Subject: indoor airship for our first users

Hello,

We are a start-up that films in atriums and exhibition halls, where the downwash and short flights of a multicopter are unwelcome. We need a remote-controlled indoor airship with a small camera. The first five must reach pilot users this year, and we expect five a year after that. It is a mid-priced product: cost matters, but it has to float first.

It carries one action camera of 0.12 kg on the usual three-prong hinge (3 mm prongs, M5 screw), level when the ship is level. On 99 % helium, with the camera on, it should be within 50 g of neutral and hang within 8 degrees of level with the drives off. Users must be able to trim it again as the gas ages to 97 %.

Filled, it has to pass a door 1.5 m wide and 2 m high, and park in a 6 m bay, tethered at both ends.

In the air it must hold its place in a side draught of 1 m/s, and turn its push between up, down and either side within half a second. It should also travel ahead at 1 m/s. We want 20 minutes in still air. Pilots will bump it on the floor at up to 0.3 m/s.

Our users already own 14.8 V packs with XT60 plugs. One pull by hand must cut every drive, and a light must show when the drives are live. A user should be able to take off a damaged drive with hand tools and send it to us.

Each flank needs a name panel of at least 500 by 350 mm, and a few points where a light banner can be laced while the ship is moored.

Please propose the design, and tell us openly where it falls short.

# The design

**Four kilograms to spend**

Everything follows from lift. One cubic metre of 99 % helium carries about 1.03 kg, so the ship, camera and trim weights share whatever volume passes a 1.5 m door. I settle on a hull 5.01 m long and 1265 mm across, which holds 4.05 m³ and lifts 4.16 kg. Less the camera, that leaves about 4.0 kg for the ship.

A 6 m hull of the same volume would fill the bay and be slimmer. But skin area grows with the root of the length, so it needs some 9 % more cloth, or 0.16 kg. That is more than all my trim ballast, so the shorter hull wins.

Five ships a year don't pay for a 5 m form, so the skin is cut flat from coated fabric and welded. A flat gore must stretch to lie on a doubly curved hull. The worst place is the tail shoulder, where the hull's radius is 225 mm and the profile's is 300 mm. With 12 gores the stretch there is 0.262² × 225 × 0.94 / (2 × 300) = 2.4 %, and the fabric springs back from about 1.2 %. With 24 gores it falls to 0.6 %. I take 24, each 166 mm wide at most.

The cloth is 0.22 mm thick and weighs 110 g/m², so about 15.7 m² comes to 1.73 kg. At 150 Pa a seam carries 150 × 0.633 = 95 N/m. A butt with 16 mm tape gives 8 mm of weld on each gore, loaded to only 0.012 MPa. Alternate seams are taped inside and outside. The small nose and tail caps are formed, over domes that are cheap to make.

**A push that swings across the hull**

A 1 m/s draught on the flank meets about 5 m², so the drag is near 0.5 × 1.2 × 5 = 3 N. The same speed end-on costs about 0.13 N. The thrusters must therefore be strong sideways and vertically.

Tilting propellers are simpler and give more thrust per watt. But turning a small propeller and motor bell (9 × 10⁻⁶ kg m² at 1000 rad/s) through half a turn in 0.4 s puts 0.07 N m of gyroscopic kick into a frame laced to a soft skin, and twists the motor's wires each time. I choose cycloidal rotors instead. Their blades run round a shaft that they lie parallel to, and an eccentric decides where in the turn they bite. The motor and the shaft's direction stay put.

Shafts across the hull would give thrust ahead but none sideways, where the 3 N is. So the shafts lie along the hull. That leaves travel ahead too weak for the brief; the check below says what it needs.

Four rotors, two forward and two aft below the flanks, control heave, sway, roll, pitch and yaw without fins. They sit about 0.56 m below the hull's axis, so 3 N sideways also rolls the ship with 1.7 N m. Balancing that takes about 0.94 N up or down at each rotor, on top of 0.75 N sideways: 1.2 N in all.

Each rotor is 174 mm across with four blades of 130 by 42 mm. At 2800 rpm the blades move at 25.5 m/s, and a thrust coefficient of 0.21 gives 0.21 × 1.2 × 25.5² × 0.174 × 0.13 = 3.7 N. A more cautious estimate is 2.8 N. Either covers the draught.

Full throttle needs about 0.17 N m at the rotor, and 0.21 N m at the 3100 rpm of a full pack. A 2208 motor through 16 and 80 teeth gives 0.22 N m continuously and 0.3 N m at peak. The first is only 5 % above a full pack's need, so the motor's heat is to be tested. The GT2 belt is 400 mm long, and slots under the motor tension it.

**Keeping the blades on**

At 3100 rpm a blade of about 10.5 g pulls outward with 0.0105 × 325² × 0.087 = 96 N. The blades are hollow resin prints with 0.6 mm skins. A 2.5 mm nose wall brings the centre of mass onto the spar.

Each 3 mm spar of 7075 is held by a fork 12 mm either side of the middle and by a spoked hoop near each end. Half the pull at a quarter-span bush bends it with 48 × 20 × 34 / 54 = 600 N mm, or about 230 MPa against a yield near 500 MPa. The resin blades carry the same pull, and the forks most of it: their stress is still to be worked out, and a rotor spun above 3100 rpm behind a guard, before release.

The eccentric's 6 mm throw on a 12.5 mm arm rocks each blade asin(6/12.5) = 29 degrees. The links pull 60 mm ahead of the rotor's hub, so the front hoop is centred on the eccentric by its own thin bearing. A micro servo turns the eccentric through 2:1 gears at up to 900 degrees a second. That covers a full circle, and even the long way round takes 0.4 s.

**Standing on a soft skin**

A rigid keel between front and rear rotors would be 2.06 m long. In 16 by 0.5 mm aluminium tube that is 135 g for one rail, and two rails cost more than all the ballast. Instead each rotor has its own frame: two V trusses 192 mm apart, joined by a skid, with four feet tied to pleated patches on the hull.

For a floor bump I count the ship, its gas and the air that it drags, about 9 kg. At 0.3 m/s that is 0.4 J. If the hull gives 30 mm, the peak is 27 N; I use 30 N on one truss. The front frames lean 41.5 degrees, so one strut sees 1.67 × 30 = 50 N. The longest strut, 380 mm of 8 by 0.3 mm 7075 tube, buckles at about 260 N.

Nodes and crossbars are printed, in PETG, with ASA at the motor. Feet and pitch links are laser-cut laminate. None of these needs a tool at this volume.

**Power, wires and trim**

A folded aluminium tray on the port flank carries a 1100 mAh pack, a bought flight controller, the radios and a power board with a fuse for each rotor. The arming plug stands out aft with a finger ring, and a green lamp shows through the hood.

Cables run under stick-on tabs, and cross the belly in two sleeves that go on over the finished harness. Servos and motors are fixed to the frames, so no wire crosses a moving joint.

The ship with harness and camera weighs 4.04 kg by estimate. A 60 g shot bag in the nose and three 29 g slugs in the front starboard skid bring it to 4.19 kg.

**Order of work**

The gores are welded in pairs on their inner tapes, then joined over the caps and leak-tested. Each rotor slides onto its front truss, the belt is hung, and the aft truss is bolted on. Frames, tray and harness go on after filling. For repair, eight ties and two plugs free a frame. One skid bolt and the shaft's aft end screw then release the aft truss for a new belt; a rotor needs the fore end screw out too.

**Check against the brief**

- Door and bay: met. 1.36 m wide over the front skids against 1.5 m, 1.40 m high against 2 m, 5.1 m over the mooring loops against 6 m.
- Within 50 g of neutral: 30 g heavy by estimate, but 1 % of the ship's weight is 40 g. Every ship must be weighed, and trimmed with its 29 g slugs, before this is met.
- Level within 8 degrees: met by estimate, 1 degree tail down and 1 to port.
- Trim down to 97 % gas: met by estimate. Lift falls to about 4.07 kg. Taking out the slugs but keeping the nose bag leaves 4.10 kg, 30 g heavy. With the camera on the port bow, 0.76 m from the nose, the ship would then rest about 6 degrees tail down and 8 to port, 10 degrees from level in all. So the mount sits on the starboard bow, 0.36 m from the nose: 0.12 kg shifted by 0.58 m across and 0.4 m forward takes off about 4 degrees to port and 2.5 tail down. The long rear struts give back 0.4. That leaves about 4 degrees each way, 6 in all, to be tested with the slugs out.
- Camera: met, 0.12 kg on three prongs that hang plumb.
- Side draught: 1.2 N needed at each rotor against 2.8 to 3.7 N estimated; to be tested.
- Push turned in half a second: 0.4 s at the servo's free speed; to be tested under load.
- 1 m/s ahead: missed. The ship dips its nose and slides on its own slight weight. 30 g at 15 degrees gives 0.08 N, for about 0.8 m/s. Sideways it can go faster. A small guarded propeller under the bow, cut by the same arming plug and on its own receiver channel, must push ahead with at least 0.2 N, half as much again as the estimated drag; its weight, 40 g at most with its leads, comes out of the nose bag. That lowers the tail by about 1.5 degrees, so on 97 % gas the ship would rest about 7 from level. Still to be worked out are a motor and speed controller for 14.8 V, the guard and its patch, a fused feed from the power board, and a way for the leads past the front port frame. The speed is to be tested.
- 20 minutes: to be tested. 80 % of 16.3 Wh allows 39 W on average. Holding against a steady draught will shorten it.
- Floor bump: not shown yet. The rear blades pass about 50 mm from a hull that may give 30 mm, which leaves 20 mm. On struts 30 mm shorter they would pass at 25 mm, and could slit the hull. The struts hold on paper, at 50 N against 260 N; the hull's give, which is a guess, must be measured, and the ties, feet and patch welds are to be worked out and tested.
- 14.8 V pack with XT60: met for packs of about 72 by 34 by 24 mm and 115 g; a heavier one upsets the trim. Please tell me the size and weight of your users' packs; until then their fit stays open.
- Hand cut-off and light: met. Pulling the arming plug cuts the feed to every drive, and the lamp lights while they are armed.
- Drive removal: met. Side cutters free the eight ties, and two plugs pull apart by hand. Moor the ship first, since it rises without the frame's weight.
- Name panels: met, 570 by 405 mm against 500 by 350 mm.
- Banner points: met, four to starboard and three to port, since the tray uses one.
- Cost: not costed. The many small rotor parts are the price of quick thrust in every direction across the hull. Parts and labour must be priced, and I need your target.
- First five this year: not shown. It needs a dated plan with suppliers' lead times and the propeller's design.

A loose foot could let the rear blades reach the skin, about 50 mm away, so the lacing must be checked before each flight.

The model that follows doesn't yet have the propeller. A first ship can fly without it, but your pilot users' ships need it.

design.py (build123d, millimetres) builds the pieces and their assembly, and ends with product, the parts list, where each made piece names the folder of its shop programs. Its other words: bodies: what moves as one, the first standing still; joins: how the copies of a body hold; joints: a tree, each at 0 in the pose drawn; loops: pins that close a linkage; couples: gears, screws, belts and cables; cables: drawn only; order: each copy with the way it comes from, and how far; show: about six seconds of the product at work; yearly: how many are made in a year; spec: the ratings, loads, sizes and flows of such a product; drives: what moves each axis; tools: tool points with their payload; balances: it walks, flies, swims or balances. Part 1 of 3:

FILE: design.py
"""Finless indoor airship with four cycloidal rotors. X runs aft from the nose; -Y is port."""
from collections import defaultdict
from functools import cache
from math import acos, asin, atan, atan2, cos, degrees, hypot, pi, radians, sin, sqrt, tan

from build123d import *


# ---- Envelope. Angles round the hull count from the belly line, positive to starboard.
HULL_ARCS = [(230, 60), (390, 40), (860, 25), (2200, 13), (5600, 0),  # tangent arcs: radius, slope at the end
             (10000, -7), (14000, -11), (4300, -20), (300, -45)]
CLOTH = 0.25
GORES = 24  # cut flat; fabric stretches less than film, so two gores, taped inside, lie between two outer tapes
GORE_ANGLE, GORE_T = 360 / GORES, 0.22  # coated fabric of 110 g/m2
TAPE_W, TAPE_T = 16, 0.15
SPLICE_X, SPLICE_LAP = 2500, 15  # each outer seam takes two lengths of tape, for the cutting table
CAP_R, CAP_LAP = 90, 15  # the caps lap under the panels, so that each seam's end is shut from both sides
VALVE_HOLE_R, VALVE_FLANGE_R = 15, 25  # fill valve in the tail cap
VALVE_BORE, VALVE_NECK_D, VALVE_NECK_L, VALVE_THREAD_L = 16, 24, 11, 8
LOOP_T, LOOP_W, LOOP_FOOT, LOOP_LEG, LOOP_R, LOOP_TILT = 1, 15, 18, 36, 3, 4
TAIL_LOOP_R = 55
FLANK_PANEL = dict(x=1568, length=570, width=405, angle=79.5)
TAIL_LABEL = dict(x=3725, length=320, width=54, angle=96)
SLEEVE_W, TUNNEL_R, TUNNEL_BLEND = 30, 4.8, 2  # sleeves and tabs are self-adhesive: they go on over the finished harness, and peel off
FRONT_SLEEVE = dict(x=1575, half=415)
REAR_SLEEVE = dict(x=3645, half=275)
SLEEVE_GORES = 6  # that each sleeve crosses
TAB_T, TAB_W, TAB_FOOT, TAB_SIDE, TAB_TOP, TAB_R, TAB_SLOPE = 0.5, 25, 10, 3.6, 15, 1, 60
TAB_ROWS = {-39.5: (1635, 1750), -26.5: (1890, 2180, 2540, 2900), -37.8: (3250, 3590, 3695)}  # angle: stations
TABS = [(x, angle) for angle, row in TAB_ROWS.items() for x in row]  # tabs keep the harness on the skin and out of the rotors
TRUNK_ASIDE, MOUTH_TAB = 4, (47, -15)

# ---- Ballast. The hull's 4.05 m3 of 99 % helium lift 4.16 kg; the ship with its harness and camera weighs 4.04 kg.
# 0.15 kg of ballast in the nose and the front starboard skid leave it about 30 g heavy, 1 degree tail down and 1 to port at rest.
# The slugs come off as the gas ages, but the nose bag stays, to hold the tail up. Without the camera, 80 g more hang on the nose loop, and a fourth slug goes in.
SLUG_D, SLUG_L, SLUGS = 14, 24, 3  # 29 g each; every skid takes up to seven between its two bolts, and foam fills the rest
POCKET_R, POCKET_RAMP, POCKET_RIM = 37, 4, 9
SHOT_T = 3  # a flat bag of steel shot in the nose pocket

# ---- Load patches. Each is pleated into a standing fin with four eyelets, and both its wings are welded to the hull.
PATCH_T, PATCH_L, PATCH_W = 0.4, 112, 44
BANNER_WING, WING_DROOP, PATCH_CORNER = 28, 1, 10
FRONT_CURVE, REAR_CURVE = 612, 497
FRONT_SLOPE, REAR_SLOPE = 4.2, -8.8
FIN_T, FIN_H, FIN_ROOT_R = 2, 13, 0.9
EYELET_D, EYELET_PITCH, EYELET_H = 3.2, 24, 6.5
BANNER_PATCHES = [(1190, 44), (1975, 43), (3343, 33.5), (3960, 35)]  # station, angle
BELLY_PATCHES = [(2395, 15.5), (2750, 15.5)]
TIE_W, TIE_T = 2.5, 1

# ---- Frames. A frame's origin is the middle of its rotor, X is the shaft, and Z points at the hull.
FRONT = dict(x=1590, angle=41.5, skid=1003, curve=FRONT_CURVE)  # skid: its distance from the hull's axis
REAR = dict(x=3650, angle=35, skid=884, curve=REAR_CURVE)  # the blades pass 50 mm from a hull that may give 30 mm in a bump
TRUSS_X, NODE_T, WEB, RIB, RIB_H = 96, 12, 1.8, 1.6, 8
TRUSS_OUT, TRUSS_IN = TRUSS_X + NODE_T / 2, TRUSS_X - NODE_T / 2
SKID_DROP, SKID_D, SKID_WALL, SKID_BOSS_D, SKID_BOSS_L = 222, 16, 0.5, 22, 20
SKID_BOLT_D, SKID_BOLT_X, SKID_PAD = 3, 15.5, (25, 6.8)  # the aft bolt frees its truss to change belt or rotor; the fore bolt frees the ballast
V_ANGLE, V_ROOT = 15, 6  # each strut's lean, and where its line passes the skid
STRUT_D, TUBE_WALL = 8, 0.3
STRUT_START = 15  # along the strut's line, from the level of the skid
CROSSBAR_SEAT, CROSSBAR_H = SKID_DROP / cos(radians(V_ANGLE)), 24
GUSSET_SOCKETS, CROSSBAR_SOCKETS, SOCKET_ROOF = [(30, 30), (94, 18)], [(CROSSBAR_SEAT, 28)], 0.6  # middle along the strut, length
CROSSBAR_WALL = 1.2
NODE_SCREWS = [seat for seat, _ in GUSSET_SOCKETS + CROSSBAR_SOCKETS]
GLUE_PLAY, PILOT_D, PRINTED_PILOT_D = 0.2, 1.7, 1.9
NODE_SCREW_L, SCREW_BOSS_D = 13, 5.5  # a blind boss hides each screw's point
PLUG_L, STRUT_END_L, PIN_FROM_TIP, FLAT_L, FLAT_AT = 10, 16, 4.5, 11, 1
PLUG_BORE, PLUG_BORE_L = 5.5, 12  # drilled hollow, for lightness
FOOT_T, FOOT_L, FOOT_H, FOOT_PIN_H, FOOT_EAR_R, FOOT_CLEAR = 1.5, 90, 11.5, 20, 4.5, 1
AXIS_Z = FRONT["skid"] * cos(radians(FRONT["angle"])) + SKID_BOSS_D / 2

# ---- Rotor
BLADES, ROTOR_R, SPAN, CHORD, THICKNESS = 4, 87, 130, 42, 0.18
PIVOT, HORN = 19, 12.5  # spar from the leading edge, link pin behind the spar
SKIN, NOSE_WALL = 0.6, 2.5  # hollow section; the thick nose brings the blade's centre of mass onto its spar
BLADE_BUSH, BLADE_BUSH_X = (3.04, 4.5, 9), 32  # polymer plain bearings 3 x 4.5 x 9 at the quarter spans and at the link
BLADE_RIB, DRAIN_D, DRAINS = 1, 3, (-12, 6)  # a rib at each bush, with a drain for each cell
BUSH_GRIP, BUSH_BLOCK_W = 0.04, 6.4  # bushes are sold this much over their seats
SPAR_D, SPAR_PLAY = 3, 0.2
TENON_D, TENON_PITCH, TENON_L, TENON_HOLE_D = 2, 0.4, 4.5, 2.05  # nuts on its M2 ends hold the spar, so that a blade can be changed
HOOP_T, HOOP_W, HOOP_X, HOOP_LUG_R = 1.5, 2.2, 66, 3.6
STAY_W = 1.6  # each hoop's four thin spokes hold the spars' ends
HOOP_BEARING_ID, HOOP_BEARING_OD, HOOP_BEARING_W = 20, 27, 4  # bearing 6704 centres the front hoop on the eccentric's neck, against the links' pull
HOOP_SHOULDER_X = 0.5 - HOOP_X  # the bearing's aft face
SPOKE_D, SPOKE_FROM, SPOKE_TO, SPOKE_SEAT = 5, 5.5, 62, 12
FORK_X, FORK_T, FORK_TIE, LUG_W, LUG_D = 12, 4, 2, 4, 6
WINDOW_L, LINK_WINDOW, SIDE_PLAY = 12, (5, 18), 0.25  # a link's window, from and to behind the spar, passes its eye
HUB_D, HUB_L, HUB_NOSE_D, PULLEY_HUB_D = 12, 20, 8, 10
SHAFT_D, SHAFT_PLAY = 6, 0.1  # ground bar, g6, drawn at its nominal size
BEARING_ID, BEARING_OD, BEARING_W, BEARING_RACE = 5, 11, 5, 6.9  # 685
WASHER = (3.2, 6, 0.5)  # bears on the inner ring only
SEAT_D = BEARING_OD + 0.02  # for retaining compound
CUP_D, CUP_FLANGE_D, CUP_FLANGE_T, CUP_BORE = 14, 16, 1, 8.5
SHOULDER_X = TRUSS_OUT + CUP_FLANGE_T - BEARING_W
JOURNAL_L, SHAFT_THREAD_L, SHAFT_DRILL_L = BEARING_W - 0.2, 7.5, 9.5
PIN_D, LONG_PIN_L, PIN_HOLE_D, GLUED_PIN_HOLE_D = 2, 10, 2.05, 2.2

# ---- Pitch control: one eccentric, which a servo turns through 1:2 gears
THROW, LINK_X = 6, -60  # 29 degrees of pitch each way, 33 at full speed; the rotor's speed sets how much thrust there is
BUSH_STATIONS = (-BLADE_BUSH_X, BLADE_BUSH_X, LINK_X)  # in the order in which the bushes are pressed in
ROD_L = round(hypot(ROTOR_R, HORN), 1)
EAR_R, EYE_R, LINK_T, LINK_W = 22, 3.25, 2, 3.6
EYE_BUSH = (2.04, 3.5, 3)  # polymer plain bearings 2 x 3.5 x 3, which run dry
EYE_SLOT, CLEVIS_W, CLEVIS_HOLE_D, HORN_BOSS_D = EYE_BUSH[2] + 2 * SIDE_PLAY, 7.5, 2.1, 5
PIN_HEAD, PIN_TIP, CLIP = (3.2, 0.6), 1, (1.5, 4, 0.4)  # headed pins with E-clips: groove, outside, thickness
THIN_ID, THIN_OD, THIN_W = 25, 32, 4  # bearing 6705
BOND_PLAY = 0.3  # its printed seats are epoxy gaps, not fits
RING_D, ARM_ROOT_W, ARM_RIB_L = 35.6, 6.5, 40  # the arm weighs as much as a link with its ear and pin, so the rotor runs in balance
STEADY_OD, STEADY_W, STEADY_RACE, STEADY_FLANGE = 10, 3, 7.6, (11.2, 0.6)  # two bearings MF106 carry the eccentric on the shaft alone
ECCENTRIC_BORE, END_PLAY = STEADY_OD + 0.02, 0.25
ECCENTRIC_FROM, ECCENTRIC_TO, ECCENTRIC_HUB_D = END_PLAY + STEADY_FLANGE[1] - TRUSS_IN, -57, 13
STEADY_X = ECCENTRIC_FROM - STEADY_FLANGE[1], ECCENTRIC_TO + STEADY_FLANGE[1]
MODULE, PINION_TEETH, GEAR_TEETH, BACKLASH = 1, 18, 36, 0.3
SERVO_Y = MODULE * (PINION_TEETH + GEAR_TEETH) / 2
SERVO_L, SERVO_W, SERVO_NOSE, SERVO_HOLES, SERVO_TAB_T = 23, 12, 6, 28, 2.5  # 23 x 12 micro servo
SERVO_MID = SERVO_L / 2 - SERVO_NOSE
SERVO_X = -TRUSS_OUT - SERVO_TAB_T  # its tabs lie on the crossbar's outer face, so its lead need not pass the window
SERVO_BACK, SERVO_TOP, SPLINE_L, SPLINE_D = 20, 10, 4, 4.8
GEAR_HUB_X, GEAR_X, GEAR_W = SERVO_X + SERVO_TOP + 0.4, -88, 4

# ---- Rotor drive: GT2 belt, 6 mm wide and 400 mm long
BELT_PITCH, BELT_W, BELT_BACK, PITCH_LINE = 2, 6, 0.63, 0.254
PULLEY_TEETH, MOTOR_TEETH, MOTOR_DROP, BELT_X = 80, 16, 150.6, 84
PULLEY_R = PULLEY_TEETH * BELT_PITCH / (2 * pi) - PITCH_LINE
MOTOR_PINION_R = MOTOR_TEETH * BELT_PITCH / (2 * pi) - PITCH_LINE
GROOVE_R, GROOVE_DEPTH, GROOVE_FLARE, GROOVE_TIP_R = 0.6, 0.78, 12, 0.2  # GT2: the belt's tooth is 0.75 high and 1.2 wide
PULLEY_W, PULLEY_PIN_X, SET_SCREW_X = 7, 76, 91.5
MOTOR_D, MOTOR_L, MOTOR_SHAFT_D, MOTOR_FLAT, MOTOR_PAD_T, TENSION = 27.9, 24, 3, 1.2, 3, 1
MOTOR_PLATE_D, MOTOR_PLATE_T, MOTOR_PASS_D = 27, 1.5, 7  # spreads the motor screws' load over the slotted pad
MOTOR_PAD_FROM = 57  # along the struts
MOTOR_HOLES = [(8, 0), (-8, 0), (0, 9.5), (0, -9.5)]  # 16 x 19 mm cross, M3
ESC_SIZE, ESC_Y = (5, 30, 16), SERVO_Y + SERVO_MID
LEAD_PLUG, LEAD_PLUG_DROP = (9, 4, 26), 58  # in-line plugs on the inboard struts free a frame from the harness
PHASE_D, PHASE_TIE_AT = 1.3, 150

# ---- Tray, laced between the port patch behind the front frame and a second one nearer the keel. Y runs up the flank, Z away from the hull.
TRAY_X, TRAY_ANGLE, TRAY_SPLAY = BANNER_PATCHES[1][0], -38.2, 4.8  # its middle, and the angle from there to each fin
TRAY_T, TRAY_L, TRAY_R, TRAY_CORNER = 0.5, 240, 1.2, 8  # round corners spare the hull
DECK_Z, FLANGE_CLEAR = 15, 1
HOOD_T, HOOD_R, HOOD_H, HOOD_FOOT = 0.5, 4, 36, 10
HOOD_PAD = (14, HOOD_FOOT, 2)  # hook-and-loop at the four corners only, so that two fingers peel the hood off
HOOD_NOTCH_X, HOOD_NOTCH_Z = (-8, TRAY_L / 2 - HOOD_PAD[0] - 1), 31  # for the pack's plug and the harness
BATTERY_SIZE, BATTERY_AT = (72, 34, 24), (-44, -21)  # what the tray carries
STRAP_W, STRAP_T, STRAP_X, PAD_T = 20, 1, (-64, -24), 1.5
BOARD_L, BOARD_W, BOARD_T, BOARD_AT = 104, 68, 1.6, (66, 0)
BOARD_HOLES = [(x * (BOARD_L / 2 - 4.5), y * (BOARD_W / 2 - 4.5)) for x in (-1, 1) for y in (-1, 1)]
CONTROLLER_W, CONTROLLER_AT, CONTROLLER_PITCH = 36, (-24, 18.5), 30.5  # 30.5 mm stack pattern, M3
CONTROLLER_HOLES = [(x * CONTROLLER_PITCH / 2, y * CONTROLLER_PITCH / 2) for x in (-1, 1) for y in (-1, 1)]
SPACER_H, SCREW_CLEAR = 5, 3.4
RECEIVER_SIZE, RECEIVER_AT = (22, 13, 5), (-62, 17)
RADIO_SIZE, RADIO_AT = (30, 20, 7), (-98, 17)
BATTERY_PLUG_AT, ARMING_AT, CONTROL_PLUG_AT = (-34, -25), (44.4, -6), (-45, 13)  # on the board; the arming plug stands out aft of the hood
ROTOR_PLUG_X, POWER_PLUG_Y, SIGNAL_PLUG_Y = (-18, -1, 16, 33), -27, 28
LAMP_AT, LAMP_D, LAMP_POST = (-27, 16), 5, 25  # lights while the drives are armed

# ---- Payload mount under the starboard bow, where it balances the tray: the usual three prongs for an action camera. They hang plumb, so that its horizon is level.
CAMERA_AT = (360, 43)
CAMERA_PATCH_L, CAMERA_WING, CAMERA_EYELETS = 56, 22, (-14, 14)  # the mount is screwed through the fin of a small welded patch
MOUNT_W, MOUNT_T, SADDLE_W, SADDLE_H = 36, 2, 14, 16
PRONG_T, PRONG_R, PRONG_PIN, PRONG_PITCH, PRONG_HOLE_D = 2.9, 7.5, 24, 6.2, 5.3
NUT_FLATS, NUT_BOSS_T = 7.9, 4  # the M5 nut is pressed in


# ---------------------------------------------------------------- geometry of the hull
def hull_arcs(profile):
    """Each arc of the meridian as centre x, centre r, radius, first slope, last slope. The last arc closes the tail."""
    x, r, first, arcs = 0, 0, 90, []
    for radius, last in [*profile, (None, -90)]:
        a, b = radians(first), radians(last)
        radius = radius or r / cos(a)
        cx, cr = x + radius * sin(a), r - radius * cos(a)
        arcs.append((cx, cr, radius, first, last))
        x, r, first = cx - radius * sin(b), cr + radius * cos(b), last
    return tuple(arcs)


ARCS = hull_arcs(HULL_ARCS)
NOSE_R, TAIL_R = ARCS[0][2], ARCS[-1][2]
LENGTH = ARCS[-1][0] + TAIL_R


def scaled_arcs(factor):
    """The arcs of a meridian that lies so many times as far from the axis."""
    profile = []
    for _, _, radius, *slopes in ARCS[:-1]:
        a, b = map(radians, slopes)
        first, last = (atan2(factor * sin(slope), cos(slope)) for slope in (a, b))
        chord = radius * hypot(sin(a) - sin(b), factor * (cos(a) - cos(b)))
        profile.append((chord / 2 / sin((first - last) / 2), degrees(last)))
    return hull_arcs(profile)


# The gores have the round skin's girth, and the gas swells them out to it. They are drawn as cut, straight from seam to seam
GORE_ARCS = scaled_arcs(pi / GORES / tan(pi / GORES))  # along a gore's middle
SEAM_ARCS = scaled_arcs(pi / GORES / sin(pi / GORES))


def skin(x, arcs=ARCS):
    """The hull's radius and slope at a station."""
    cx, cr, radius, *_ = next(a for a in arcs if x <= a[0] - a[2] * sin(radians(a[4])))
    slope = asin((cx - x) / radius)
    return cr + radius * cos(slope), degrees(slope)


def end_stations(r):
    """The two stations at which the hull has this small radius."""
    return NOSE_R - sqrt(NOSE_R**2 - r**2), LENGTH - TAIL_R + sqrt(TAIL_R**2 - r**2)


@cache
def meridian(offset, arcs):
    """Half the hull's long section, grown by offset."""
    with BuildSketch() as section:
        with BuildLine():
            for cx, cr, radius, first, last in arcs:
                CenterArc((cx, cr), radius + offset, 90 + first, last - first)
            Line((cx + radius + offset, 0), (-offset, 0))
        make_face()
    return section.sketch


def layer(inner, outer, x0, x1, arcs=ARCS):
    """The section of a layer on the hull between two stations; with no inner face it reaches the axis."""
    with BuildSketch() as section:
        add(meridian(outer, arcs))
        if inner is not None:
            add(meridian(inner, arcs), mode=Mode.SUBTRACT)
        with Locations((x0, 0)):
            Rectangle(x1 - x0, LENGTH, align=(Align.MIN, Align.CENTER), mode=Mode.INTERSECT)
    return section.sketch


def wrap(section, half_angle):
    """A long section swept round the hull's axis, to each side of +Z."""
    return revolve(section.rotate(Axis.X, 90 - half_angle), Axis.X, 2 * half_angle, mode=Mode.PRIVATE)


def over_gores(section, count):
    """A long section drawn straight across so many gores, evenly about +Z, and mitred at their seams."""
    high = section.bounding_box().max.Y + 1
    half = high * tan(pi / GORES)
    with BuildPart() as gore:
        with BuildSketch(Plane.XZ):
            add(section)
        extrude(amount=half, both=True)
        with BuildSketch(Plane.YZ):
            Polygon((0, 0), (half, high), (-half, high), align=None)
        extrude(amount=LENGTH, mode=Mode.INTERSECT)
    with BuildPart() as row:
        with Locations([Rot((k - (count - 1) / 2) * GORE_ANGLE, 0, 0) for k in range(count)]):
            add(gore.part)
    return row.part


def band(section, width, x):
    """A strip of even width along the top of the hull, widest in angle at station x."""
    with BuildPart() as strip:
        add(wrap(section, degrees(asin(width / 2 / skin(x)[0])) + 2))
        Box(3 * LENGTH, width, LENGTH, mode=Mode.INTERSECT)
    return strip.part


def folded(thickness, steps):
    """The section of a folded strip, its far end and its heading there. Steps: flat lengths, and (angle, inner radius)."""
    at, heading, under, over = Vector(0, 0), 0, [], []
    for step in steps:
        along, up = Vector(1, 0).rotate(Axis.Z, heading), Vector(0, 1).rotate(Axis.Z, heading)
        if isinstance(step, tuple):
            angle, radius = step
            pivot = Axis(at + up * (radius + thickness if angle > 0 else -radius), (0, 0, 1))
            turned = lambda p, share: pivot.position + (p - pivot.position).rotate(Axis.Z, angle * share)
            for edges, p in ((under, at), (over, at + up * thickness)):
                edges.append(Edge.make_three_point_arc(p, turned(p, 0.5), turned(p, 1)))
            at, heading = turned(at, 1), heading + angle
        else:
            for edges, p in ((under, at), (over, at + up * thickness)):
                edges.append(Edge.make_line(p, p + along * step))
            at += along * step
    ends = [Edge.make_line(under[k] @ t, over[k] @ t) for k, t in ((0, 0), (-1, 1))]
    return Face(Wire([*under, *over, *ends])), at, heading


def across(x):
    """The plane across X at x; its own x and y are Y and Z."""
    return Plane.YZ.offset(x)


def disc(d, x0, x1, at=(0, 0), mode=Mode.ADD):
    """A round feature along X."""
    with Locations(across(x0) * Pos(*at)):
        Cylinder(d / 2, x1 - x0, align=(Align.CENTER, Align.CENTER, Align.MIN), mode=mode)


def turned(profile, axis=Axis.X):
    """A turned solid about X or Z, from (place along the axis, diameter) corners."""
    with BuildPart() as solid:
        with BuildSketch(Plane.XY if axis.is_parallel(Axis.X) else Plane.ZX):
            with BuildLine():
                Polyline([(s, d / 2) for s, d in profile], close=True)
            make_face()
        revolve(axis=axis)
    return solid.part


UP = (Align.CENTER, Align.CENTER, Align.MIN)
DOWN = (Align.CENTER, Align.CENTER, Align.MAX)

# ---------------------------------------------------------------- envelope
PANEL_ENDS, CAP_ENDS = end_stations(CAP_R), end_stations(CAP_R + CAP_LAP)
NOSE_TAPE_ENDS = end_stations(CAP_R - TAPE_W / 2)[0], end_stations(CAP_R + TAPE_W / 2)[0]
FORE_TAPE, AFT_TAPE = (NOSE_TAPE_ENDS[1], SPLICE_X + SPLICE_LAP), (SPLICE_X, PANEL_ENDS[1])
CAP_UNDER, TAPE_UNDER = -2 * CLOTH, -GORE_T - TAPE_T
VALVE_X = end_stations(VALVE_HOLE_R)[1] + CAP_UNDER


def make_hull_panel():
    """One gore. It curves along its length only, so it unrolls flat."""
    return over_gores(layer(-GORE_T, 0, *PANEL_ENDS, GORE_ARCS), 1)


def tape(x0, x1, width=TAPE_W, thickness=TAPE_T, arcs=SEAM_ARCS, inner=0):
    """A flat strip that follows the top of the hull between two stations."""
    with BuildPart() as strip:
        with BuildSketch(Plane.XZ):
            add(layer(inner, inner + thickness, x0, x1, arcs))
        extrude(amount=width / 2, both=True)
    return strip.part


def make_seam_tape():
    return tape(*FORE_TAPE)


def make_aft_seam_tape():
    return tape(*AFT_TAPE)


def make_inner_tape():
    return tape(*PANEL_ENDS, inner=TAPE_UNDER)  # its ends are welded in between the gores and the caps


def dome(radius, inner, outer, z0, z1):
    """A slice of a spherical shell whose crown is the origin."""
    with BuildPart() as shell:
        with BuildSketch(Plane.XZ):
            with Locations((0, -radius)):
                Circle(radius + outer)
                if inner is not None:
                    Circle(radius + inner, mode=Mode.SUBTRACT)
            with Locations((0, z0)):
                Rectangle(2 * radius, z1 - z0, align=Align.MIN, mode=Mode.INTERSECT)
        revolve(axis=Axis.Z)
    return shell.part


def make_nose_cap():
    return dome(NOSE_R, CAP_UNDER, -CLOTH, -CAP_ENDS[0], 1)


def make_tail_cap():
    return dome(TAIL_R, CAP_UNDER, -CLOTH, CAP_ENDS[1] - LENGTH, VALVE_X - LENGTH)


def make_nose_tape():
    """The ring that seals the nose cap's seam."""
    return dome(NOSE_R, 0, CLOTH, -NOSE_TAPE_ENDS[1], -NOSE_TAPE_ENDS[0])


POCKET_DEPTH = end_stations(POCKET_R + POCKET_RAMP + POCKET_RIM)[0]


def pocket_core(offset, depth):
    """All that lies under the nose pocket's face, down to a depth: the cap, and the bag of shot on it. The cap's crown is the origin."""
    on_cap = lambda r, lift: (r, sqrt((NOSE_R + lift + offset) ** 2 - r**2) - NOSE_R)
    ease = offset * tan(atan(SHOT_T / POCKET_RAMP) / 2)
    crown, brow, toe = on_cap(0, SHOT_T), on_cap(POCKET_R + ease, SHOT_T), on_cap(POCKET_R + POCKET_RAMP + ease, 0)
    rim = sqrt((NOSE_R + offset) ** 2 - (NOSE_R - depth) ** 2), -depth
    with BuildPart() as core:
        with BuildSketch(Plane.XZ):
            with BuildLine():
                RadiusArc(crown, brow, NOSE_R + SHOT_T + offset)
                Line(brow, toe)
                RadiusArc(toe, rim, NOSE_R + offset)
                Polyline(rim, (0, -depth), crown)
            make_face()
        revolve(axis=Axis.Z)
    return core.part


def make_nose_pocket():
    """A doubler under the mooring loop. A hand's breadth of its rim, at the top, is left open for the bag of shot."""
    with BuildPart() as pocket:
        add(pocket_core(PATCH_T, POCKET_DEPTH))
        add(pocket_core(0, POCKET_DEPTH + 1), mode=Mode.SUBTRACT)
    return pocket.part


def decal_ends(spec):
    return spec["x"] - spec["length"] / 2, spec["x"] + spec["length"] / 2


def decal(spec):
    ends = decal_ends(spec)
    return band(layer(0, CLOTH, *ends), spec["width"], min(ends, key=skin))


def make_flank_panel():
    return decal(FLANK_PANEL)


def make_tail_label():
    return tape(*decal_ends(TAIL_LABEL), TAIL_LABEL["width"], CLOTH, GORE_ARCS)


def sleeve_core(spec, offset, margin):
    """All that lies under a cable sleeve's face: the hull's skin with a round bead on it."""
    r, slope = skin(spec["x"], GORE_ARCS)
    with BuildSketch() as section:
        with Locations(Pos(spec["x"], r) * Rot(0, 0, slope)):
            with Locations((0, offset)):
                Rectangle(SLEEVE_W + 2 * margin, margin + offset, align=(Align.CENTER, Align.MAX))
            Circle(TUNNEL_R + offset)
        roots = section.vertices().sort_by_distance((spec["x"], r))[:3]
        fillet([v for v in roots if abs(v.Y - r - (v.X - spec["x"]) * tan(radians(slope))) < 2 * CLOTH], TUNNEL_BLEND - offset)
    return section.sketch


def sleeve(spec):
    with BuildSketch() as section:
        add(sleeve_core(spec, CLOTH, 8))
        add(sleeve_core(spec, 0, 10), mode=Mode.SUBTRACT)
    with BuildPart() as piece:
        add(over_gores(section.sketch, SLEEVE_GORES))
        with Locations((spec["x"], 0)):
            Box(SLEEVE_W, 2 * spec["half"], LENGTH, mode=Mode.INTERSECT)
    return piece.part


def make_front_sleeve():
    return sleeve(FRONT_SLEEVE)


def make_rear_sleeve():
    return sleeve(REAR_SLEEVE)


LOOP_FOLDS = [LOOP_FOOT, (90 - LOOP_TILT, LOOP_T), LOOP_LEG, (-180, LOOP_R), LOOP_LEG, (90 - LOOP_TILT, LOOP_T), LOOP_FOOT]
TAB_FOLDS = [TAB_FOOT, (TAB_SLOPE, TAB_R), TAB_SIDE, (-TAB_SLOPE, TAB_R), TAB_TOP, (-TAB_SLOPE, TAB_R), TAB_SIDE, (TAB_SLOPE, TAB_R), TAB_FOOT]


def strap(thickness, folds, width):
    with BuildPart() as piece:
        with BuildSketch(Plane.XZ):
            add(folded(thickness, folds)[0])
        extrude(amount=width / 2, both=True)
    return piece.part


def make_mooring_loop():
    return strap(LOOP_T, LOOP_FOLDS, LOOP_W)


def make_cable_tab():
    return strap(TAB_T, TAB_FOLDS, TAB_W)


EYELETS = [(k - 1.5) * EYELET_PITCH for k in range(4)]


def pleat_core(offset, margin, slope):
    """All that lies under a frame patch's face, in section across its fin: the hull's slope, and a blade."""
    half = FIN_T / 2 - PATCH_T + offset
    with BuildSketch() as section:
        with Locations(Rot(0, 0, slope) * Pos(0, offset)):
            Rectangle(PATCH_W + 2 * margin, margin + offset, align=(Align.CENTER, Align.MAX))
        with Locations((0, FIN_H - FIN_T / 2)):
            Rectangle(2 * half, FIN_H, align=(Align.CENTER, Align.MAX))
            Circle(half)
        fillet(section.vertices().sort_by_distance((0, 0))[:2], FIN_ROOT_R - offset)
    return section.sketch


def swept_pleat(section, curve, length):
    """A pleat's section, swept round the hull so that the fin runs along Y."""
    with BuildPart() as solid:
        with Locations((0, 0, -curve)):
            add(wrap(section.moved(Pos(0, curve)), degrees(length / 2 / curve) + 1))
    return solid.part


def eyelets(places):
    for y in places:
        disc(EYELET_D, -FIN_T, FIN_T, (y, PATCH_T + EYELET_H), Mode.SUBTRACT)


def frame_patch(curve, slope):
    """The hull's skin is z = 0 at the fin's root."""
    with BuildSketch() as section:
        add(pleat_core(PATCH_T, 8, slope))
        add(pleat_core(0, 10, slope), mode=Mode.SUBTRACT)
    with BuildPart() as piece:
        add(swept_pleat(section.sketch, curve, PATCH_L))
        Box(PATCH_W, PATCH_L, 4 * FIN_H, mode=Mode.INTERSECT)
        eyelets(EYELETS)
    return piece.part


PLEAT_LEG = FIN_H - FIN_T / 2 - 2 * PATCH_T


def pleat_folds(wing):
    root = (90 - WING_DROOP, PATCH_T)
    return [wing, root, PLEAT_LEG, (-180, FIN_T / 2 - PATCH_T), PLEAT_LEG, root, wing]


def pleat_start(wing):
    """Where a folded patch's first wing begins, with its fin's root at the origin."""
    span = folded(PATCH_T, pleat_folds(wing))[1].length
    return Pos(-span / 2, 0, -wing * sin(radians(WING_DROOP))) * Rot(0, -WING_DROOP, 0)


def folded_patch(wing, length, holes):
    """A patch with a straight fin, folded from flat cloth."""
    with BuildPart() as piece:
        add(strap(PATCH_T, pleat_folds(wing), length).moved(pleat_start(wing)))
        ends = piece.edges().filter_by(lambda e: abs(e.length - PATCH_T) < 1e-4 and abs(e.center().X) > wing)
        fillet(ends, PATCH_CORNER)
        eyelets(holes)
    return piece.part


def make_front_patch():
    return frame_patch(FRONT_CURVE, FRONT_SLOPE)


def make_rear_patch():
    return frame_patch(REAR_CURVE, REAR_SLOPE)


def make_banner_patch():
    return folded_patch(BANNER_WING, PATCH_L, EYELETS)


def make_camera_patch():
    return folded_patch(CAMERA_WING, CAMERA_PATCH_L, CAMERA_EYELETS)


# ---------------------------------------------------------------- frames
def on_strut(s, side=1):
    """Y and Z of the point s along a strut's line."""
    return side * (V_ROOT + s * sin(radians(V_ANGLE))), s * cos(radians(V_ANGLE)) - SKID_DROP


def strut_line(x, s, side):
    """A place on a strut's line, with Z along it."""
    return Pos(x, *on_strut(s, side)) * Rot(-side * V_ANGLE, 0, 0)


def fin_station(frame, end):
    return frame["x"] + end * (TRUSS_X + FLAT_AT + FOOT_T + FIN_T / 2)


def foot_pin(frame, end):
    """How far along the strut's line the foot's screw lies, and its angle from the frame's middle. End: -1 fore, 1 aft."""
    reach = skin(fin_station(frame, end))[0] + PATCH_T + FOOT_PIN_H
    half = frame["skid"] * cos(radians(V_ANGLE)) - V_ROOT * sin(radians(V_ANGLE))
    s = half - sqrt(half**2 - frame["skid"] ** 2 - V_ROOT**2 + reach**2)
    return s, degrees(asin(on_strut(s)[0] / reach))


def strut_length(frame, end):
    return foot_pin(frame, end)[0] + PIN_FROM_TIP - STRUT_END_L - STRUT_START


STRUT_HOLES = [s - STRUT_START for s in NODE_SCREWS]


def strut(frame, end):
    with BuildPart() as tube:
        with BuildSketch():
            Circle(STRUT_D / 2)
            Circle(STRUT_D / 2 - TUBE_WALL, mode=Mode.SUBTRACT)
        extrude(amount=strut_length(frame, end))
        for z in STRUT_HOLES:
            disc(PILOT_D, -STRUT_D, STRUT_D, (0, z), Mode.SUBTRACT)
    return tube.part


def make_front_fore_strut():
    return strut(FRONT, -1)


def make_front_aft_strut():
    return strut(FRONT, 1)


def make_rear_fore_strut():
    return strut(REAR, -1)


def make_rear_aft_strut():
    return strut(REAR, 1)


SKID_L = 2 * (TRUSS_OUT - WEB)


def make_skid():
    with BuildPart() as tube:
        with BuildSketch(across(0)):
            Circle(SKID_D / 2)
            Circle(SKID_D / 2 - SKID_WALL, mode=Mode.SUBTRACT)
        extrude(amount=SKID_L / 2, both=True)
        with Locations([Pos(end * (TRUSS_OUT - SKID_BOLT_X), 0, 0) * Rot(90, 0, 0) for end in (-1, 1)]):
            Cylinder(SCREW_CLEAR / 2, 2 * SKID_D, mode=Mode.SUBTRACT)
    return tube.part


def make_ballast_slug():
    with BuildPart() as slug:
        disc(SLUG_D, 0, SLUG_L)
    return slug.part


def strut_sockets(sockets, floor):
    """Bosses for both struts of a node that is being built, with their bores and screw holes."""
    for side in (1, -1):
        for s, length in sockets:
            with BuildSketch(across(0)) as block:
                with Locations(Pos(*on_strut(s, side)) * Rot(0, 0, -side * V_ANGLE)):
                    Rectangle(NODE_T - 1, length)
            boss = extrude(block.sketch, NODE_T, mode=Mode.PRIVATE)
            top = boss.edges().group_by(Axis.X)[-1].filter_by(lambda e: abs(e.length - length) < 0.01)
            add(boss.solid().fillet(4, top))
            disc(SCREW_BOSS_D, 0, NODE_SCREW_L + 1.6, on_strut(s, side))
    r = (STRUT_D + GLUE_PLAY) / 2
    eaves, ridge = r / sqrt(2), r + SOCKET_ROOF
    for side in (1, -1):
        with BuildSketch(Plane(strut_line(NODE_T / 2, floor, side))) as bore:  # a teardrop, since it is printed lying
            Circle(r)
            Polygon((eaves, -eaves), (ridge, ridge - 2 * eaves), (ridge, 2 * eaves - ridge), (eaves, eaves), align=None)
        extrude(bore.sketch, SKID_DROP, mode=Mode.SUBTRACT)
        for s, _ in sockets:
            disc(PRINTED_PILOT_D, 0, NODE_SCREW_L + 0.6, on_strut(s, side), Mode.SUBTRACT)


GUSSET_TOP = GUSSET_SOCKETS[-1][0] + GUSSET_SOCKETS[-1][1] / 2 - 2


def gusset_blank():
    """The apex of a truss: a web with four strut sockets, and a solid foot with the skid's socket. Its outer face is x = 0."""
    rim = lambda s, side: (on_strut(s, side)[0] + side * 5, on_strut(s)[1])
    with BuildPart() as gusset:
        for top, height in ((GUSSET_TOP, WEB), (STRUT_START + 5, NODE_T - 0.4)):
            with BuildSketch(across(0)):
                Polygon(rim(-2, -1), rim(-2, 1), rim(top, 1), rim(top, -1), align=None)
            extrude(amount=height)
        with BuildSketch(across(0)):
            with Locations((0, on_strut(GUSSET_TOP)[1])):
                Rectangle(2 * on_strut(GUSSET_TOP)[0] - STRUT_D, RIB, align=(Align.CENTER, Align.MAX))
            (first, _), (last, _) = GUSSET_SOCKETS
            for side in (1, -1):
                with Locations(Pos(*on_strut((first + last) / 2, side)) * Rot(0, 0, -side * V_ANGLE) * Pos(-side * (STRUT_D / 2 + RIB / 2 + GLUE_PLAY), 0)):
                    Rectangle(RIB, last - first)
        extrude(amount=RIB_H)
        disc(SKID_BOSS_D, 0, SKID_BOSS_L, (0, -SKID_DROP))
        strut_sockets(GUSSET_SOCKETS, STRUT_START)
        disc(SKID_D + GLUE_PLAY, WEB, SKID_BOSS_L, (0, -SKID_DROP), Mode.SUBTRACT)
        with Locations(across(SKID_BOSS_L) * Pos(0, -SKID_DROP)):
            Cone(SKID_D / 2, SKID_D / 2 + 0.6, 0.6, align=DOWN, mode=Mode.SUBTRACT)
        with BuildSketch(across(0)):
            with Locations((0, -SKID_DROP)):
                Rectangle(*SKID_PAD)
                Circle(SKID_D / 2 + 1, mode=Mode.SUBTRACT)
        extrude(amount=SKID_BOSS_L)
        with Locations(Pos(SKID_BOLT_X, 0, -SKID_DROP) * Rot(90, 0, 0)):
            Cylinder(SCREW_CLEAR / 2, 2 * SKID_D, mode=Mode.SUBTRACT)
    return gusset.part


def ladder(rungs):
    """Slots across a gusset's web, each (place along the strut, height)."""
    with BuildSketch(across(0)) as slots:
        for s, height in rungs:
            y, z = on_strut(s)
            with Locations((0, z)):
                RectangleRounded(2 * y - 18, height, 3)
    return slots.sketch


def make_gusset():
    with BuildPart() as gusset:
        add(gusset_blank())
        extrude(ladder([(36, 10), (53, 11), (71, 11), (89, 11)]), WEB, mode=Mode.SUBTRACT)
        disc(SLUG_D + 0.6, 0, WEB, (0, -SKID_DROP), Mode.SUBTRACT)  # the ballast goes in here
    return gusset.part


def make_motor_gusset():
    with BuildPart() as gusset:
        add(gusset_blank())
        extrude(ladder([(36, 8), (50, 8)]), WEB, mode=Mode.SUBTRACT)
        with BuildSketch(across(0)):  # the pad reaches both ribs, which hold it square against the belt's pull
            corner = lambda s, side: (on_strut(s, side)[0] - side * (NODE_T - 2) / 2, on_strut(s)[1])
            Polygon(corner(MOTOR_PAD_FROM, -1), corner(MOTOR_PAD_FROM, 1), corner(GUSSET_TOP - 1, 1), corner(GUSSET_TOP - 1, -1), align=None)
        extrude(amount=MOTOR_PAD_T)
        with BuildSketch(across(0)):  # slots, to tension the belt
            with Locations((0, -MOTOR_DROP)):
                SlotCenterToCenter(2 * TENSION, MOTOR_PASS_D, rotation=90)
                with Locations(MOTOR_HOLES):
                    SlotCenterToCenter(2 * TENSION, 3.2, rotation=90)
        extrude(amount=MOTOR_PAD_T, mode=Mode.SUBTRACT)
    return gusset.part


def make_motor_plate():
    with BuildPart() as plate:
        with BuildSketch(across(0)):
            Circle(MOTOR_PLATE_D / 2)
            Circle(MOTOR_PASS_D / 2, mode=Mode.SUBTRACT)
            with Locations(MOTOR_HOLES):
                Circle(SCREW_CLEAR / 2, mode=Mode.SUBTRACT)
        extrude(amount=MOTOR_PLATE_T)
    return plate.part


def make_crossbar():
    """A channel between the struts, with the bearing's bore and a servo window on each side. Its outer face is x = 0."""
    y = on_strut(CROSSBAR_SEAT)[0]
    lean = CROSSBAR_H / 2 * tan(radians(V_ANGLE))
    windows = [(side * (SERVO_Y + SERVO_MID), 0) for side in (1, -1)]
    with BuildPart() as bar:
        with BuildSketch(across(0)):
            Polygon((lean - y, -CROSSBAR_H / 2), (y - lean, -CROSSBAR_H / 2), (y + lean, CROSSBAR_H / 2), (-y - lean, CROSSBAR_H / 2), align=None)
        extrude(amount=RIB_H)
        with BuildSketch(across(CROSSBAR_WALL)):
            Rectangle(2 * y - NODE_T, CROSSBAR_H - 2 * CROSSBAR_WALL)
            with Locations([(wy + side * SERVO_HOLES / 2, 0) for wy, _ in windows for side in (1, -1)]):
                Circle(SCREW_BOSS_D / 2, mode=Mode.SUBTRACT)
        extrude(amount=RIB_H, mode=Mode.SUBTRACT)
        disc(CUP_D + 4, 0, NODE_T)
        strut_sockets(CROSSBAR_SOCKETS, CROSSBAR_SEAT / 2)
        with BuildSketch(across(0)):
            Circle((CUP_D + GLUE_PLAY) / 2)
            with Locations(windows):
                Rectangle(SERVO_L + 0.4, SERVO_W + 0.4)
                with Locations((SERVO_HOLES / 2, 0), (-SERVO_HOLES / 2, 0)):
                    Circle(PRINTED_PILOT_D / 2)
        extrude(amount=NODE_T, mode=Mode.SUBTRACT)
    return bar.part


PLUG_D = STRUT_D - 2 * TUBE_WALL - 0.1
DRILL_POINT = PLUG_BORE / 2 / tan(radians(140 / 2))
STRUT_END_PROFILE = [(-PLUG_L, PLUG_D - 1), (0.5 - PLUG_L, PLUG_D), (0, PLUG_D), (0, STRUT_D), (STRUT_END_L - 1, STRUT_D), (STRUT_END_L, STRUT_D - 2)]


def make_strut_end():
    with BuildPart() as end:
        floor = PLUG_BORE_L - PLUG_L
        add(turned([(floor + DRILL_POINT, 0), (floor, PLUG_BORE), (-PLUG_L, PLUG_BORE), *STRUT_END_PROFILE, (STRUT_END_L, 0)], Axis.Z))
        with Locations((FLAT_AT, 0, STRUT_END_L)):
            Box(STRUT_D, 2 * STRUT_D, FLAT_L, align=(Align.MIN, Align.CENTER, Align.MAX), mode=Mode.SUBTRACT)
        disc(3, -STRUT_D, STRUT_D, (0, STRUT_END_L - PIN_FROM_TIP), Mode.SUBTRACT)
    return end.part


def make_foot():
    with BuildPart() as foot:
        with BuildSketch(across(0)) as outline:
            with Locations((0, FOOT_H)):
                Rectangle(FOOT_L, 2 * FOOT_H, align=(Align.CENTER, Align.MAX))
            with Locations((0, FOOT_CLEAR - FRONT_CURVE)):
                Circle(FRONT_CURVE, mode=Mode.SUBTRACT)
            fillet(outline.vertices(), 4)
            with Locations((0, FOOT_PIN_H)):
                Rectangle(2 * FOOT_EAR_R, FOOT_PIN_H - FOOT_H, align=(Align.CENTER, Align.MAX))
                Circle(FOOT_EAR_R)
            fillet([v for v in outline.vertices() if abs(v.Y - FOOT_H) < 0.01 and abs(v.X) < 2 * FOOT_EAR_R], 5)
            with Locations([(y, EYELET_H) for y in EYELETS], (0, FOOT_PIN_H)):
                Circle(EYELET_D / 2, mode=Mode.SUBTRACT)
        extrude(amount=FOOT_T)
    return foot.part


# ---------------------------------------------------------------- rotor
CUP_L = CUP_FLANGE_T + NODE_T
CUP_OUTSIDE = [(0, CUP_FLANGE_D), (CUP_FLANGE_T, CUP_FLANGE_D), (CUP_FLANGE_T, CUP_D), (CUP_L - 0.5, CUP_D), (CUP_L, CUP_D - 1)]
CUP_SEAT = [(0, SEAT_D + 0.6), (0.3, SEAT_D), (BEARING_W, SEAT_D), (BEARING_W, CUP_BORE)]


def make_bearing_cup():
    return turned([*CUP_OUTSIDE, (CUP_L, CUP_BORE), *CUP_SEAT[::-1]])


SHAFT_END = SHOULDER_X + JOURNAL_L
SHAFT_TIP = [(SHOULDER_X, SHAFT_D), (SHOULDER_X, BEARING_ID), (SHAFT_END - 0.3, BEARING_ID), (SHAFT_END, BEARING_ID - 0.6)]
SPAR_END, SPAR_THREAD_X = HOOP_X + TENON_L, HOOP_X + 2.5 * TENON_PITCH
SPAR_TIP = [(HOOP_X, SPAR_D), (HOOP_X, TENON_D), (SPAR_END - 0.3, TENON_D), (SPAR_END, TENON_D - 0.6)]
CROSS_PIN_ANGLE = 45


def both_ends(tip):
    half = [*tip, (tip[-1][0], 0)]
    return turned([*((-x, d) for x, d in half[::-1]), *half])


def cross_hole(x, d=GLUED_PIN_HOLE_D):
    with Locations(Pos(x, 0, 0) * Rot(CROSS_PIN_ANGLE, 0, 0)):
        Cylinder(d / 2, 2 * HUB_D, mode=Mode.SUBTRACT)


def make_rotor_shaft():
    with BuildPart() as shaft:
        add(both_ends(SHAFT_TIP))
        disc(3, SHAFT_END - SHAFT_THREAD_L, SHAFT_END, mode=Mode.SUBTRACT)
        disc(2.5, SHAFT_END - SHAFT_DRILL_L, SHAFT_END, mode=Mode.SUBTRACT)
        disc(3, -SHAFT_END, SHAFT_THREAD_L - SHAFT_END, mode=Mode.SUBTRACT)
        disc(2.5, -SHAFT_END, SHAFT_DRILL_L - SHAFT_END, mode=Mode.SUBTRACT)
        cross_hole(0, PIN_HOLE_D)
        cross_hole(PULLEY_PIN_X, PIN_HOLE_D)
    return shaft.part


def make_spar():
    return both_ends(SPAR_TIP)


HUB_NOSE_X = STEADY_X[1] + END_PLAY


def make_hub():
    """Takes the four spokes; its nose keeps the eccentric in its place."""
    spokes = [Rot(360 / BLADES * k, 0, 0) for k in range(BLADES)]
    with BuildPart() as hub:
        add(turned([(HUB_NOSE_X, 0), (HUB_NOSE_X, STEADY_RACE), (HUB_NOSE_X + 1, HUB_NOSE_D), (-HUB_L / 2 - 2, HUB_NOSE_D),
                    (-HUB_L / 2, HUB_D), (HUB_L / 2, HUB_D), (HUB_L / 2, 0)]))
        with Locations(spokes):
            Cylinder(SPOKE_D / 2 + 2, SPOKE_FROM + SPOKE_SEAT, align=UP)
        with Locations([turn * Pos(0, 0, SPOKE_FROM) for turn in spokes]):
            Cylinder((SPOKE_D + GLUE_PLAY) / 2, SPOKE_SEAT, align=UP, mode=Mode.SUBTRACT)
        disc(SHAFT_D + SHAFT_PLAY, HUB_NOSE_X, HUB_L / 2, mode=Mode.SUBTRACT)
        cross_hole(0)
    return hub.part


def make_spoke():
    return make_ring(SPOKE_D - 2 * TUBE_WALL, SPOKE_D, SPOKE_TO - SPOKE_FROM)


def make_fork():
    """The rotor's axis is X. The socket is deeper than the spoke, so a jig sets the radius while the glue cures. A tie keeps the arms apart."""
    mouth, crotch, knee = SPOKE_TO - SPOKE_SEAT, SPOKE_TO + 2.5, ROTOR_R - 10
    outer, inner = FORK_X + LUG_W / 2, FORK_X - LUG_W / 2
    with BuildPart() as fork:
        with BuildSketch(Plane.XZ):
            with BuildLine():
                Polyline((0, mouth + 4), (SPOKE_D / 2, mouth + 4), (outer, knee - 2), (outer, ROTOR_R), (inner, ROTOR_R), (inner, knee), (0, crotch), close=True)
            make_face()
            mirror(about=Plane.YZ)
            with Locations((0, knee)):
                Rectangle(2 * FORK_X, FORK_TIE, align=(Align.CENTER, Align.MIN))
        extrude(amount=FORK_T / 2, both=True)
        for x in (FORK_X, -FORK_X):
            disc(LUG_D, x - LUG_W / 2, x + LUG_W / 2, (0, ROTOR_R))
        with Locations((0, 0, mouth)):
            Cylinder(SPOKE_D / 2 + 1.3, crotch - mouth - 0.5, align=UP)
            Cylinder((SPOKE_D + GLUE_PLAY) / 2, SPOKE_SEAT + 0.4, align=UP, mode=Mode.SUBTRACT)
        disc(SPAR_D + SPAR_PLAY, -SPAN / 2, SPAN / 2, (0, ROTOR_R), Mode.SUBTRACT)
    return fork.part


def half_thickness(z):
    """NACA 0018, at z behind the spar."""
    u = (z + PIVOT) / CHORD
    return 5 * THICKNESS * CHORD * (0.2969 * sqrt(u) - 0.126 * u - 0.3516 * u**2 + 0.2843 * u**3 - 0.1015 * u**4)

def aerofoil(inset, tail):
    """The blade's section, less a wall, cut off at tail."""
    stations = [(tail + PIVOT) * u - PIVOT for u in (0.012, 0.05, 0.12, 0.22, 0.35, 0.5, 0.7, 0.85, 1)]
    side = []
    for z in stations:
        lean = atan((half_thickness(z + 0.01) - half_thickness(z - 0.01)) / 0.02)
        side.append((half_thickness(z) - inset * cos(lean), z + inset * sin(lean)))
    with BuildSketch() as section:
        with BuildLine():
            Spline(*side[::-1], (0, inset - PIVOT), *((-y, z) for y, z in side))
            Line(side[-1], (-side[-1][0], side[-1][1]))
        make_face()
    return section.sketch


def make_blade():
    """The spar is the X axis; the trailing edge points along +Z. The spar runs clear in the front cell, and touches only the three bushes."""
    _, seat_d, seat_l = BLADE_BUSH
    section = aerofoil(0, CHORD - PIVOT - 1)
    with BuildPart() as blade:
        with BuildSketch(across(-SPAN / 2)):
            add(section)
        extrude(amount=SPAN)
        with BuildSketch(across(-SPAN / 2)):
            add(aerofoil(SKIN, CHORD - PIVOT - 5))
            with Locations((0, NOSE_WALL - PIVOT)):
                Rectangle(CHORD, CHORD, align=(Align.CENTER, Align.MAX), mode=Mode.SUBTRACT)
            with Locations((0, BUSH_BLOCK_W / 2)):
                Rectangle(CHORD, SKIN, mode=Mode.SUBTRACT)
        extrude(amount=SPAN, mode=Mode.SUBTRACT)
        with BuildSketch(*(across(x) for x in BUSH_STATIONS)):
            add(section)
            with Locations([(0, z) for z in DRAINS]):
                Circle(DRAIN_D / 2, mode=Mode.SUBTRACT)
        extrude(amount=BLADE_RIB / 2, both=True)
        with BuildSketch(across(LINK_X)):  # solid cheeks from the link's pin to the bush beside it
            add(section)
            Rectangle(CHORD, CHORD, align=(Align.CENTER, Align.MAX), mode=Mode.SUBTRACT)
        extrude(amount=CLEVIS_W / 2, both=True)
        with Locations([(x, 0, 0) for x in BUSH_STATIONS]):
            Box(seat_l, 2 * half_thickness(BUSH_BLOCK_W / 2) - 0.2, BUSH_BLOCK_W)
        disc(seat_d, -SPAN / 2, SPAN / 2, mode=Mode.SUBTRACT)
        with Locations((FORK_X, 0, 0), (-FORK_X, 0, 0)):
            Box(LUG_W + 2 * SIDE_PLAY, CHORD, WINDOW_L, mode=Mode.SUBTRACT)
        disc(HORN_BOSS_D, LINK_X - CLEVIS_W / 2, LINK_X + CLEVIS_W / 2, (0, HORN))
        with Locations((LINK_X, 0, LINK_WINDOW[0])):
            Box(EYE_SLOT, CHORD, LINK_WINDOW[1] - LINK_WINDOW[0], align=UP, mode=Mode.SUBTRACT)
        with Locations([(LINK_X + side * (CLEVIS_W / 2 + 1), 0, HORN) for side in (-1, 1)]):  # room for the pin's head and its clip
            Box(2, CHORD, HORN_BOSS_D + 1, mode=Mode.SUBTRACT)
        disc(CLEVIS_HOLE_D, -SPAN / 2, LINK_X + CLEVIS_W / 2, (0, HORN), Mode.SUBTRACT)
    return blade.part


def make_hoop():
    """A wheel of four spokes. The front one's eye sits on its bearing; the aft one's stands clear of the shaft, so it can be pushed aside to draw a spar."""
    eye = (HOOP_BEARING_OD + BOND_PLAY) / 2
    with BuildPart() as hoop:
        with BuildSketch(across(-HOOP_T / 2)) as outline:
            Circle(ROTOR_R + HOOP_W / 2)
            Circle(ROTOR_R - HOOP_W / 2, mode=Mode.SUBTRACT)
            with PolarLocations(ROTOR_R / 2, BLADES):
                Rectangle(ROTOR_R, STAY_W)
            Circle(eye + HOOP_W)
            Circle(eye, mode=Mode.SUBTRACT)
            with PolarLocations(ROTOR_R, BLADES):
                Circle(HOOP_LUG_R)
                Circle(TENON_HOLE_D / 2, mode=Mode.SUBTRACT)
            fillet(outline.edges().filter_by(GeomType.LINE).vertices(), HOOP_T)
        extrude(amount=HOOP_T)
    return hoop.part


EARS = [(EAR_R, 0), (0, -EAR_R), (-EAR_R, 0)]


def make_pitch_ring():
    """Rides on the eccentric. Its own arm works the first blade, and three forked ears take the links."""
    with BuildPart() as ring:
        with BuildSketch(across(0)):
            Circle(RING_D / 2)
            with PolarLocations(EAR_R - 3, 3, 180, 270):
                SlotCenterToCenter(6, 6)
        extrude(amount=CLEVIS_W / 2, both=True)
        with BuildSketch(across(0)):
            with Locations(EARS):
                Circle(8)
            Circle(RING_D / 2 + 0.4, mode=Mode.SUBTRACT)
        extrude(amount=EYE_SLOT / 2, both=True, mode=Mode.SUBTRACT)
        with BuildSketch(across(0)):
            Polygon((-ARM_ROOT_W / 2, 0), (ARM_ROOT_W / 2, 0), (LINK_W / 2, ROD_L), (-LINK_W / 2, ROD_L), align=None)
            with Locations((0, ROD_L)):
                Circle(EYE_R)
                Circle(EYE_BUSH[1] / 2, mode=Mode.SUBTRACT)
        extrude(amount=LINK_T / 2, both=True)
        with BuildSketch(Plane.XZ):
            with Locations((0, RING_D / 2 - 1)):
                Polygon((-CLEVIS_W / 2, 0), (CLEVIS_W / 2, 0), (LINK_T / 2, ARM_RIB_L), (-LINK_T / 2, ARM_RIB_L), align=None)
        extrude(amount=LINK_T / 2, both=True)
        disc(THIN_OD + BOND_PLAY, -CLEVIS_W, THIN_W / 2, mode=Mode.SUBTRACT)
        disc(THIN_OD - 1.6, 0, CLEVIS_W, mode=Mode.SUBTRACT)
        for ear in EARS:
            disc(CLEVIS_HOLE_D, -CLEVIS_W, CLEVIS_W, ear, Mode.SUBTRACT)
    return ring.part


LINK_L = ROD_L - EAR_R


def make_pitch_link():
    with BuildPart() as link:
        with BuildSketch(across(-LINK_T / 2)):
            Rectangle(LINK_W, LINK_L, align=(Align.CENTER, Align.MIN))
            with Locations((0, 0), (0, LINK_L)):
                Circle(EYE_R)
                Circle(EYE_BUSH[1] / 2, mode=Mode.SUBTRACT)
        extrude(amount=LINK_T)
    return link.part


def involute_gear(teeth):
    """Spur teeth of 20 degrees, one of them along the sketch's +y."""
    pitch = MODULE * teeth / 2
    base, root, tip = pitch * cos(radians(20)), pitch - 1.25 * MODULE, pitch + MODULE
    unwound = lambda r: sqrt(r**2 - base**2) / base - acos(base / r)
    half = lambda r: (pi * MODULE / 2 - BACKLASH / 2) / (2 * pitch) + unwound(pitch) - unwound(r)
    start = max(base, root)
    radii = [start + (tip - start) * k / 4 for k in range(5)]
    polar = lambda r, a: (r * sin(a), r * cos(a))
    with BuildSketch() as gear:
        with BuildLine():
            for k in range(teeth):
                a, step = 2 * pi * k / teeth, 2 * pi / teeth
                for side in (1, -1):
                    Spline([polar(r, a + side * half(r)) for r in radii])
                    if root < start:
                        Line(polar(root, a + side * half(start)), polar(start, a + side * half(start)))
                ThreePointArc(polar(tip, a - half(tip)), polar(tip, a), polar(tip, a + half(tip)))
                ThreePointArc(polar(root, a + half(start)), polar(root, a + step / 2), polar(root, a + step - half(start)))
        make_face()
    return gear.sketch


def make_eccentric():
    """Pinion, neck and both bearing seats in one; the throw points along +Z. The pinion is topped to let the hoop's bearing pass."""
    seat, journal = LINK_X - THIN_W / 2, HOOP_BEARING_ID - BOND_PLAY
    with BuildPart() as piece:
        disc(ECCENTRIC_HUB_D, ECCENTRIC_FROM, seat)
        disc(STEADY_FLANGE[0] + 0.8, seat, ECCENTRIC_TO)
        with BuildSketch(across(GEAR_X - 0.5)):
            add(involute_gear(PINION_TEETH))
            Circle(journal / 2, mode=Mode.INTERSECT)
        extrude(amount=GEAR_W + 1)
        disc(journal, HOOP_SHOULDER_X - HOOP_BEARING_W, HOOP_SHOULDER_X)
        disc(HOOP_BEARING_ID + 1.6, HOOP_SHOULDER_X, HOOP_SHOULDER_X + 1)
        disc(THIN_ID + 1.6, seat - 1.2, seat, (0, THROW))
        disc(THIN_ID - BOND_PLAY, seat, seat + THIN_W, (0, THROW))
        disc(8, seat - 1.2, seat + THIN_W, (0, THROW + 5.5), Mode.SUBTRACT)
        disc(ECCENTRIC_BORE, ECCENTRIC_FROM, ECCENTRIC_TO, mode=Mode.SUBTRACT)
        with Locations(across(ECCENTRIC_FROM)):
            Cone(ECCENTRIC_BORE / 2 + 0.4, ECCENTRIC_BORE / 2, 0.4, align=UP, mode=Mode.SUBTRACT)
    return piece.part


def servo_spline():
    """The 20-tooth spline of a micro servo."""
    with BuildSketch() as star:
        Polygon([((SPLINE_D / 2 - 0.25 * (k % 2)) * sin(k * pi / 20), (SPLINE_D / 2 - 0.25 * (k % 2)) * cos(k * pi / 20)) for k in range(40, 0, -1)], align=None)
    return star.sketch


SPLINE_DEPTH = SERVO_X + SERVO_TOP + SPLINE_L - GEAR_HUB_X
GEAR_SCREW_X, GEAR_L = SPLINE_DEPTH + 1.4, GEAR_X + GEAR_W - GEAR_HUB_X


def make_servo_gear():
    """Its hub reaches into the crossbar's channel, onto the servo's spline."""
    with BuildPart() as gear:
        with BuildSketch(across(GEAR_L - GEAR_W)):
            add(involute_gear(GEAR_TEETH))
            with PolarLocations(9.6, 6, 30):
                Circle(3.8, mode=Mode.SUBTRACT)
        extrude(amount=GEAR_W)
        disc(9, 0, GEAR_L)
        with BuildSketch(across(0)):
            add(servo_spline())
        extrude(amount=SPLINE_DEPTH, mode=Mode.SUBTRACT)
        disc(2.2, 0, GEAR_L, mode=Mode.SUBTRACT)
        disc(5, GEAR_SCREW_X, GEAR_L, mode=Mode.SUBTRACT)
    return gear.part


def toothed_rim(teeth, radius):
    """GT2 grooves round a disc: a round root, flanks that flare, and rounded tips."""
    middle, flare = radius - GROOVE_DEPTH + GROOVE_R, radians(GROOVE_FLARE)
    foot = (middle - GROOVE_R * sin(flare), GROOVE_R * cos(flare))
    lip = (foot[0] + cos(flare), foot[1] + sin(flare))
    with BuildSketch() as groove:
        with BuildLine():
            ThreePointArc(foot, (middle - GROOVE_R, 0), (foot[0], -foot[1]))
            Polyline((foot[0], -foot[1]), (lip[0], -lip[1]), lip, foot)
        make_face()
    with BuildSketch() as rim:
        Circle(radius)
        with PolarLocations(0, teeth):
            add(groove.sketch, mode=Mode.SUBTRACT)
        fillet([v for v in rim.vertices() if hypot(v.X, v.Y) > radius - 0.01], GROOVE_TIP_R)
    return rim.sketch


def make_pulley():
    near, far = BELT_X - PULLEY_W / 2, BELT_X + PULLEY_W / 2
    with BuildPart() as pulley:
        with BuildSketch(across(near)):
            add(toothed_rim(PULLEY_TEETH, PULLEY_R))
        extrude(amount=PULLEY_W)
        disc(2 * PULLEY_R + 3, near - 0.8, near)
        disc(2 * PULLEY_R + 3, far, far + 0.8)
        disc(2 * PULLEY_R - 4.4, near + 1, far + 1, mode=Mode.SUBTRACT)
        with BuildSketch(across(near - 1)):
            with PolarLocations(14.5, 6):
                Circle(6)
        extrude(amount=PULLEY_W, mode=Mode.SUBTRACT)
        disc(PULLEY_HUB_D, PULLEY_PIN_X - 4, BELT_X)
        disc(SHAFT_D + SHAFT_PLAY, 0, far, mode=Mode.SUBTRACT)
        cross_hole(PULLEY_PIN_X)
    return pulley.part
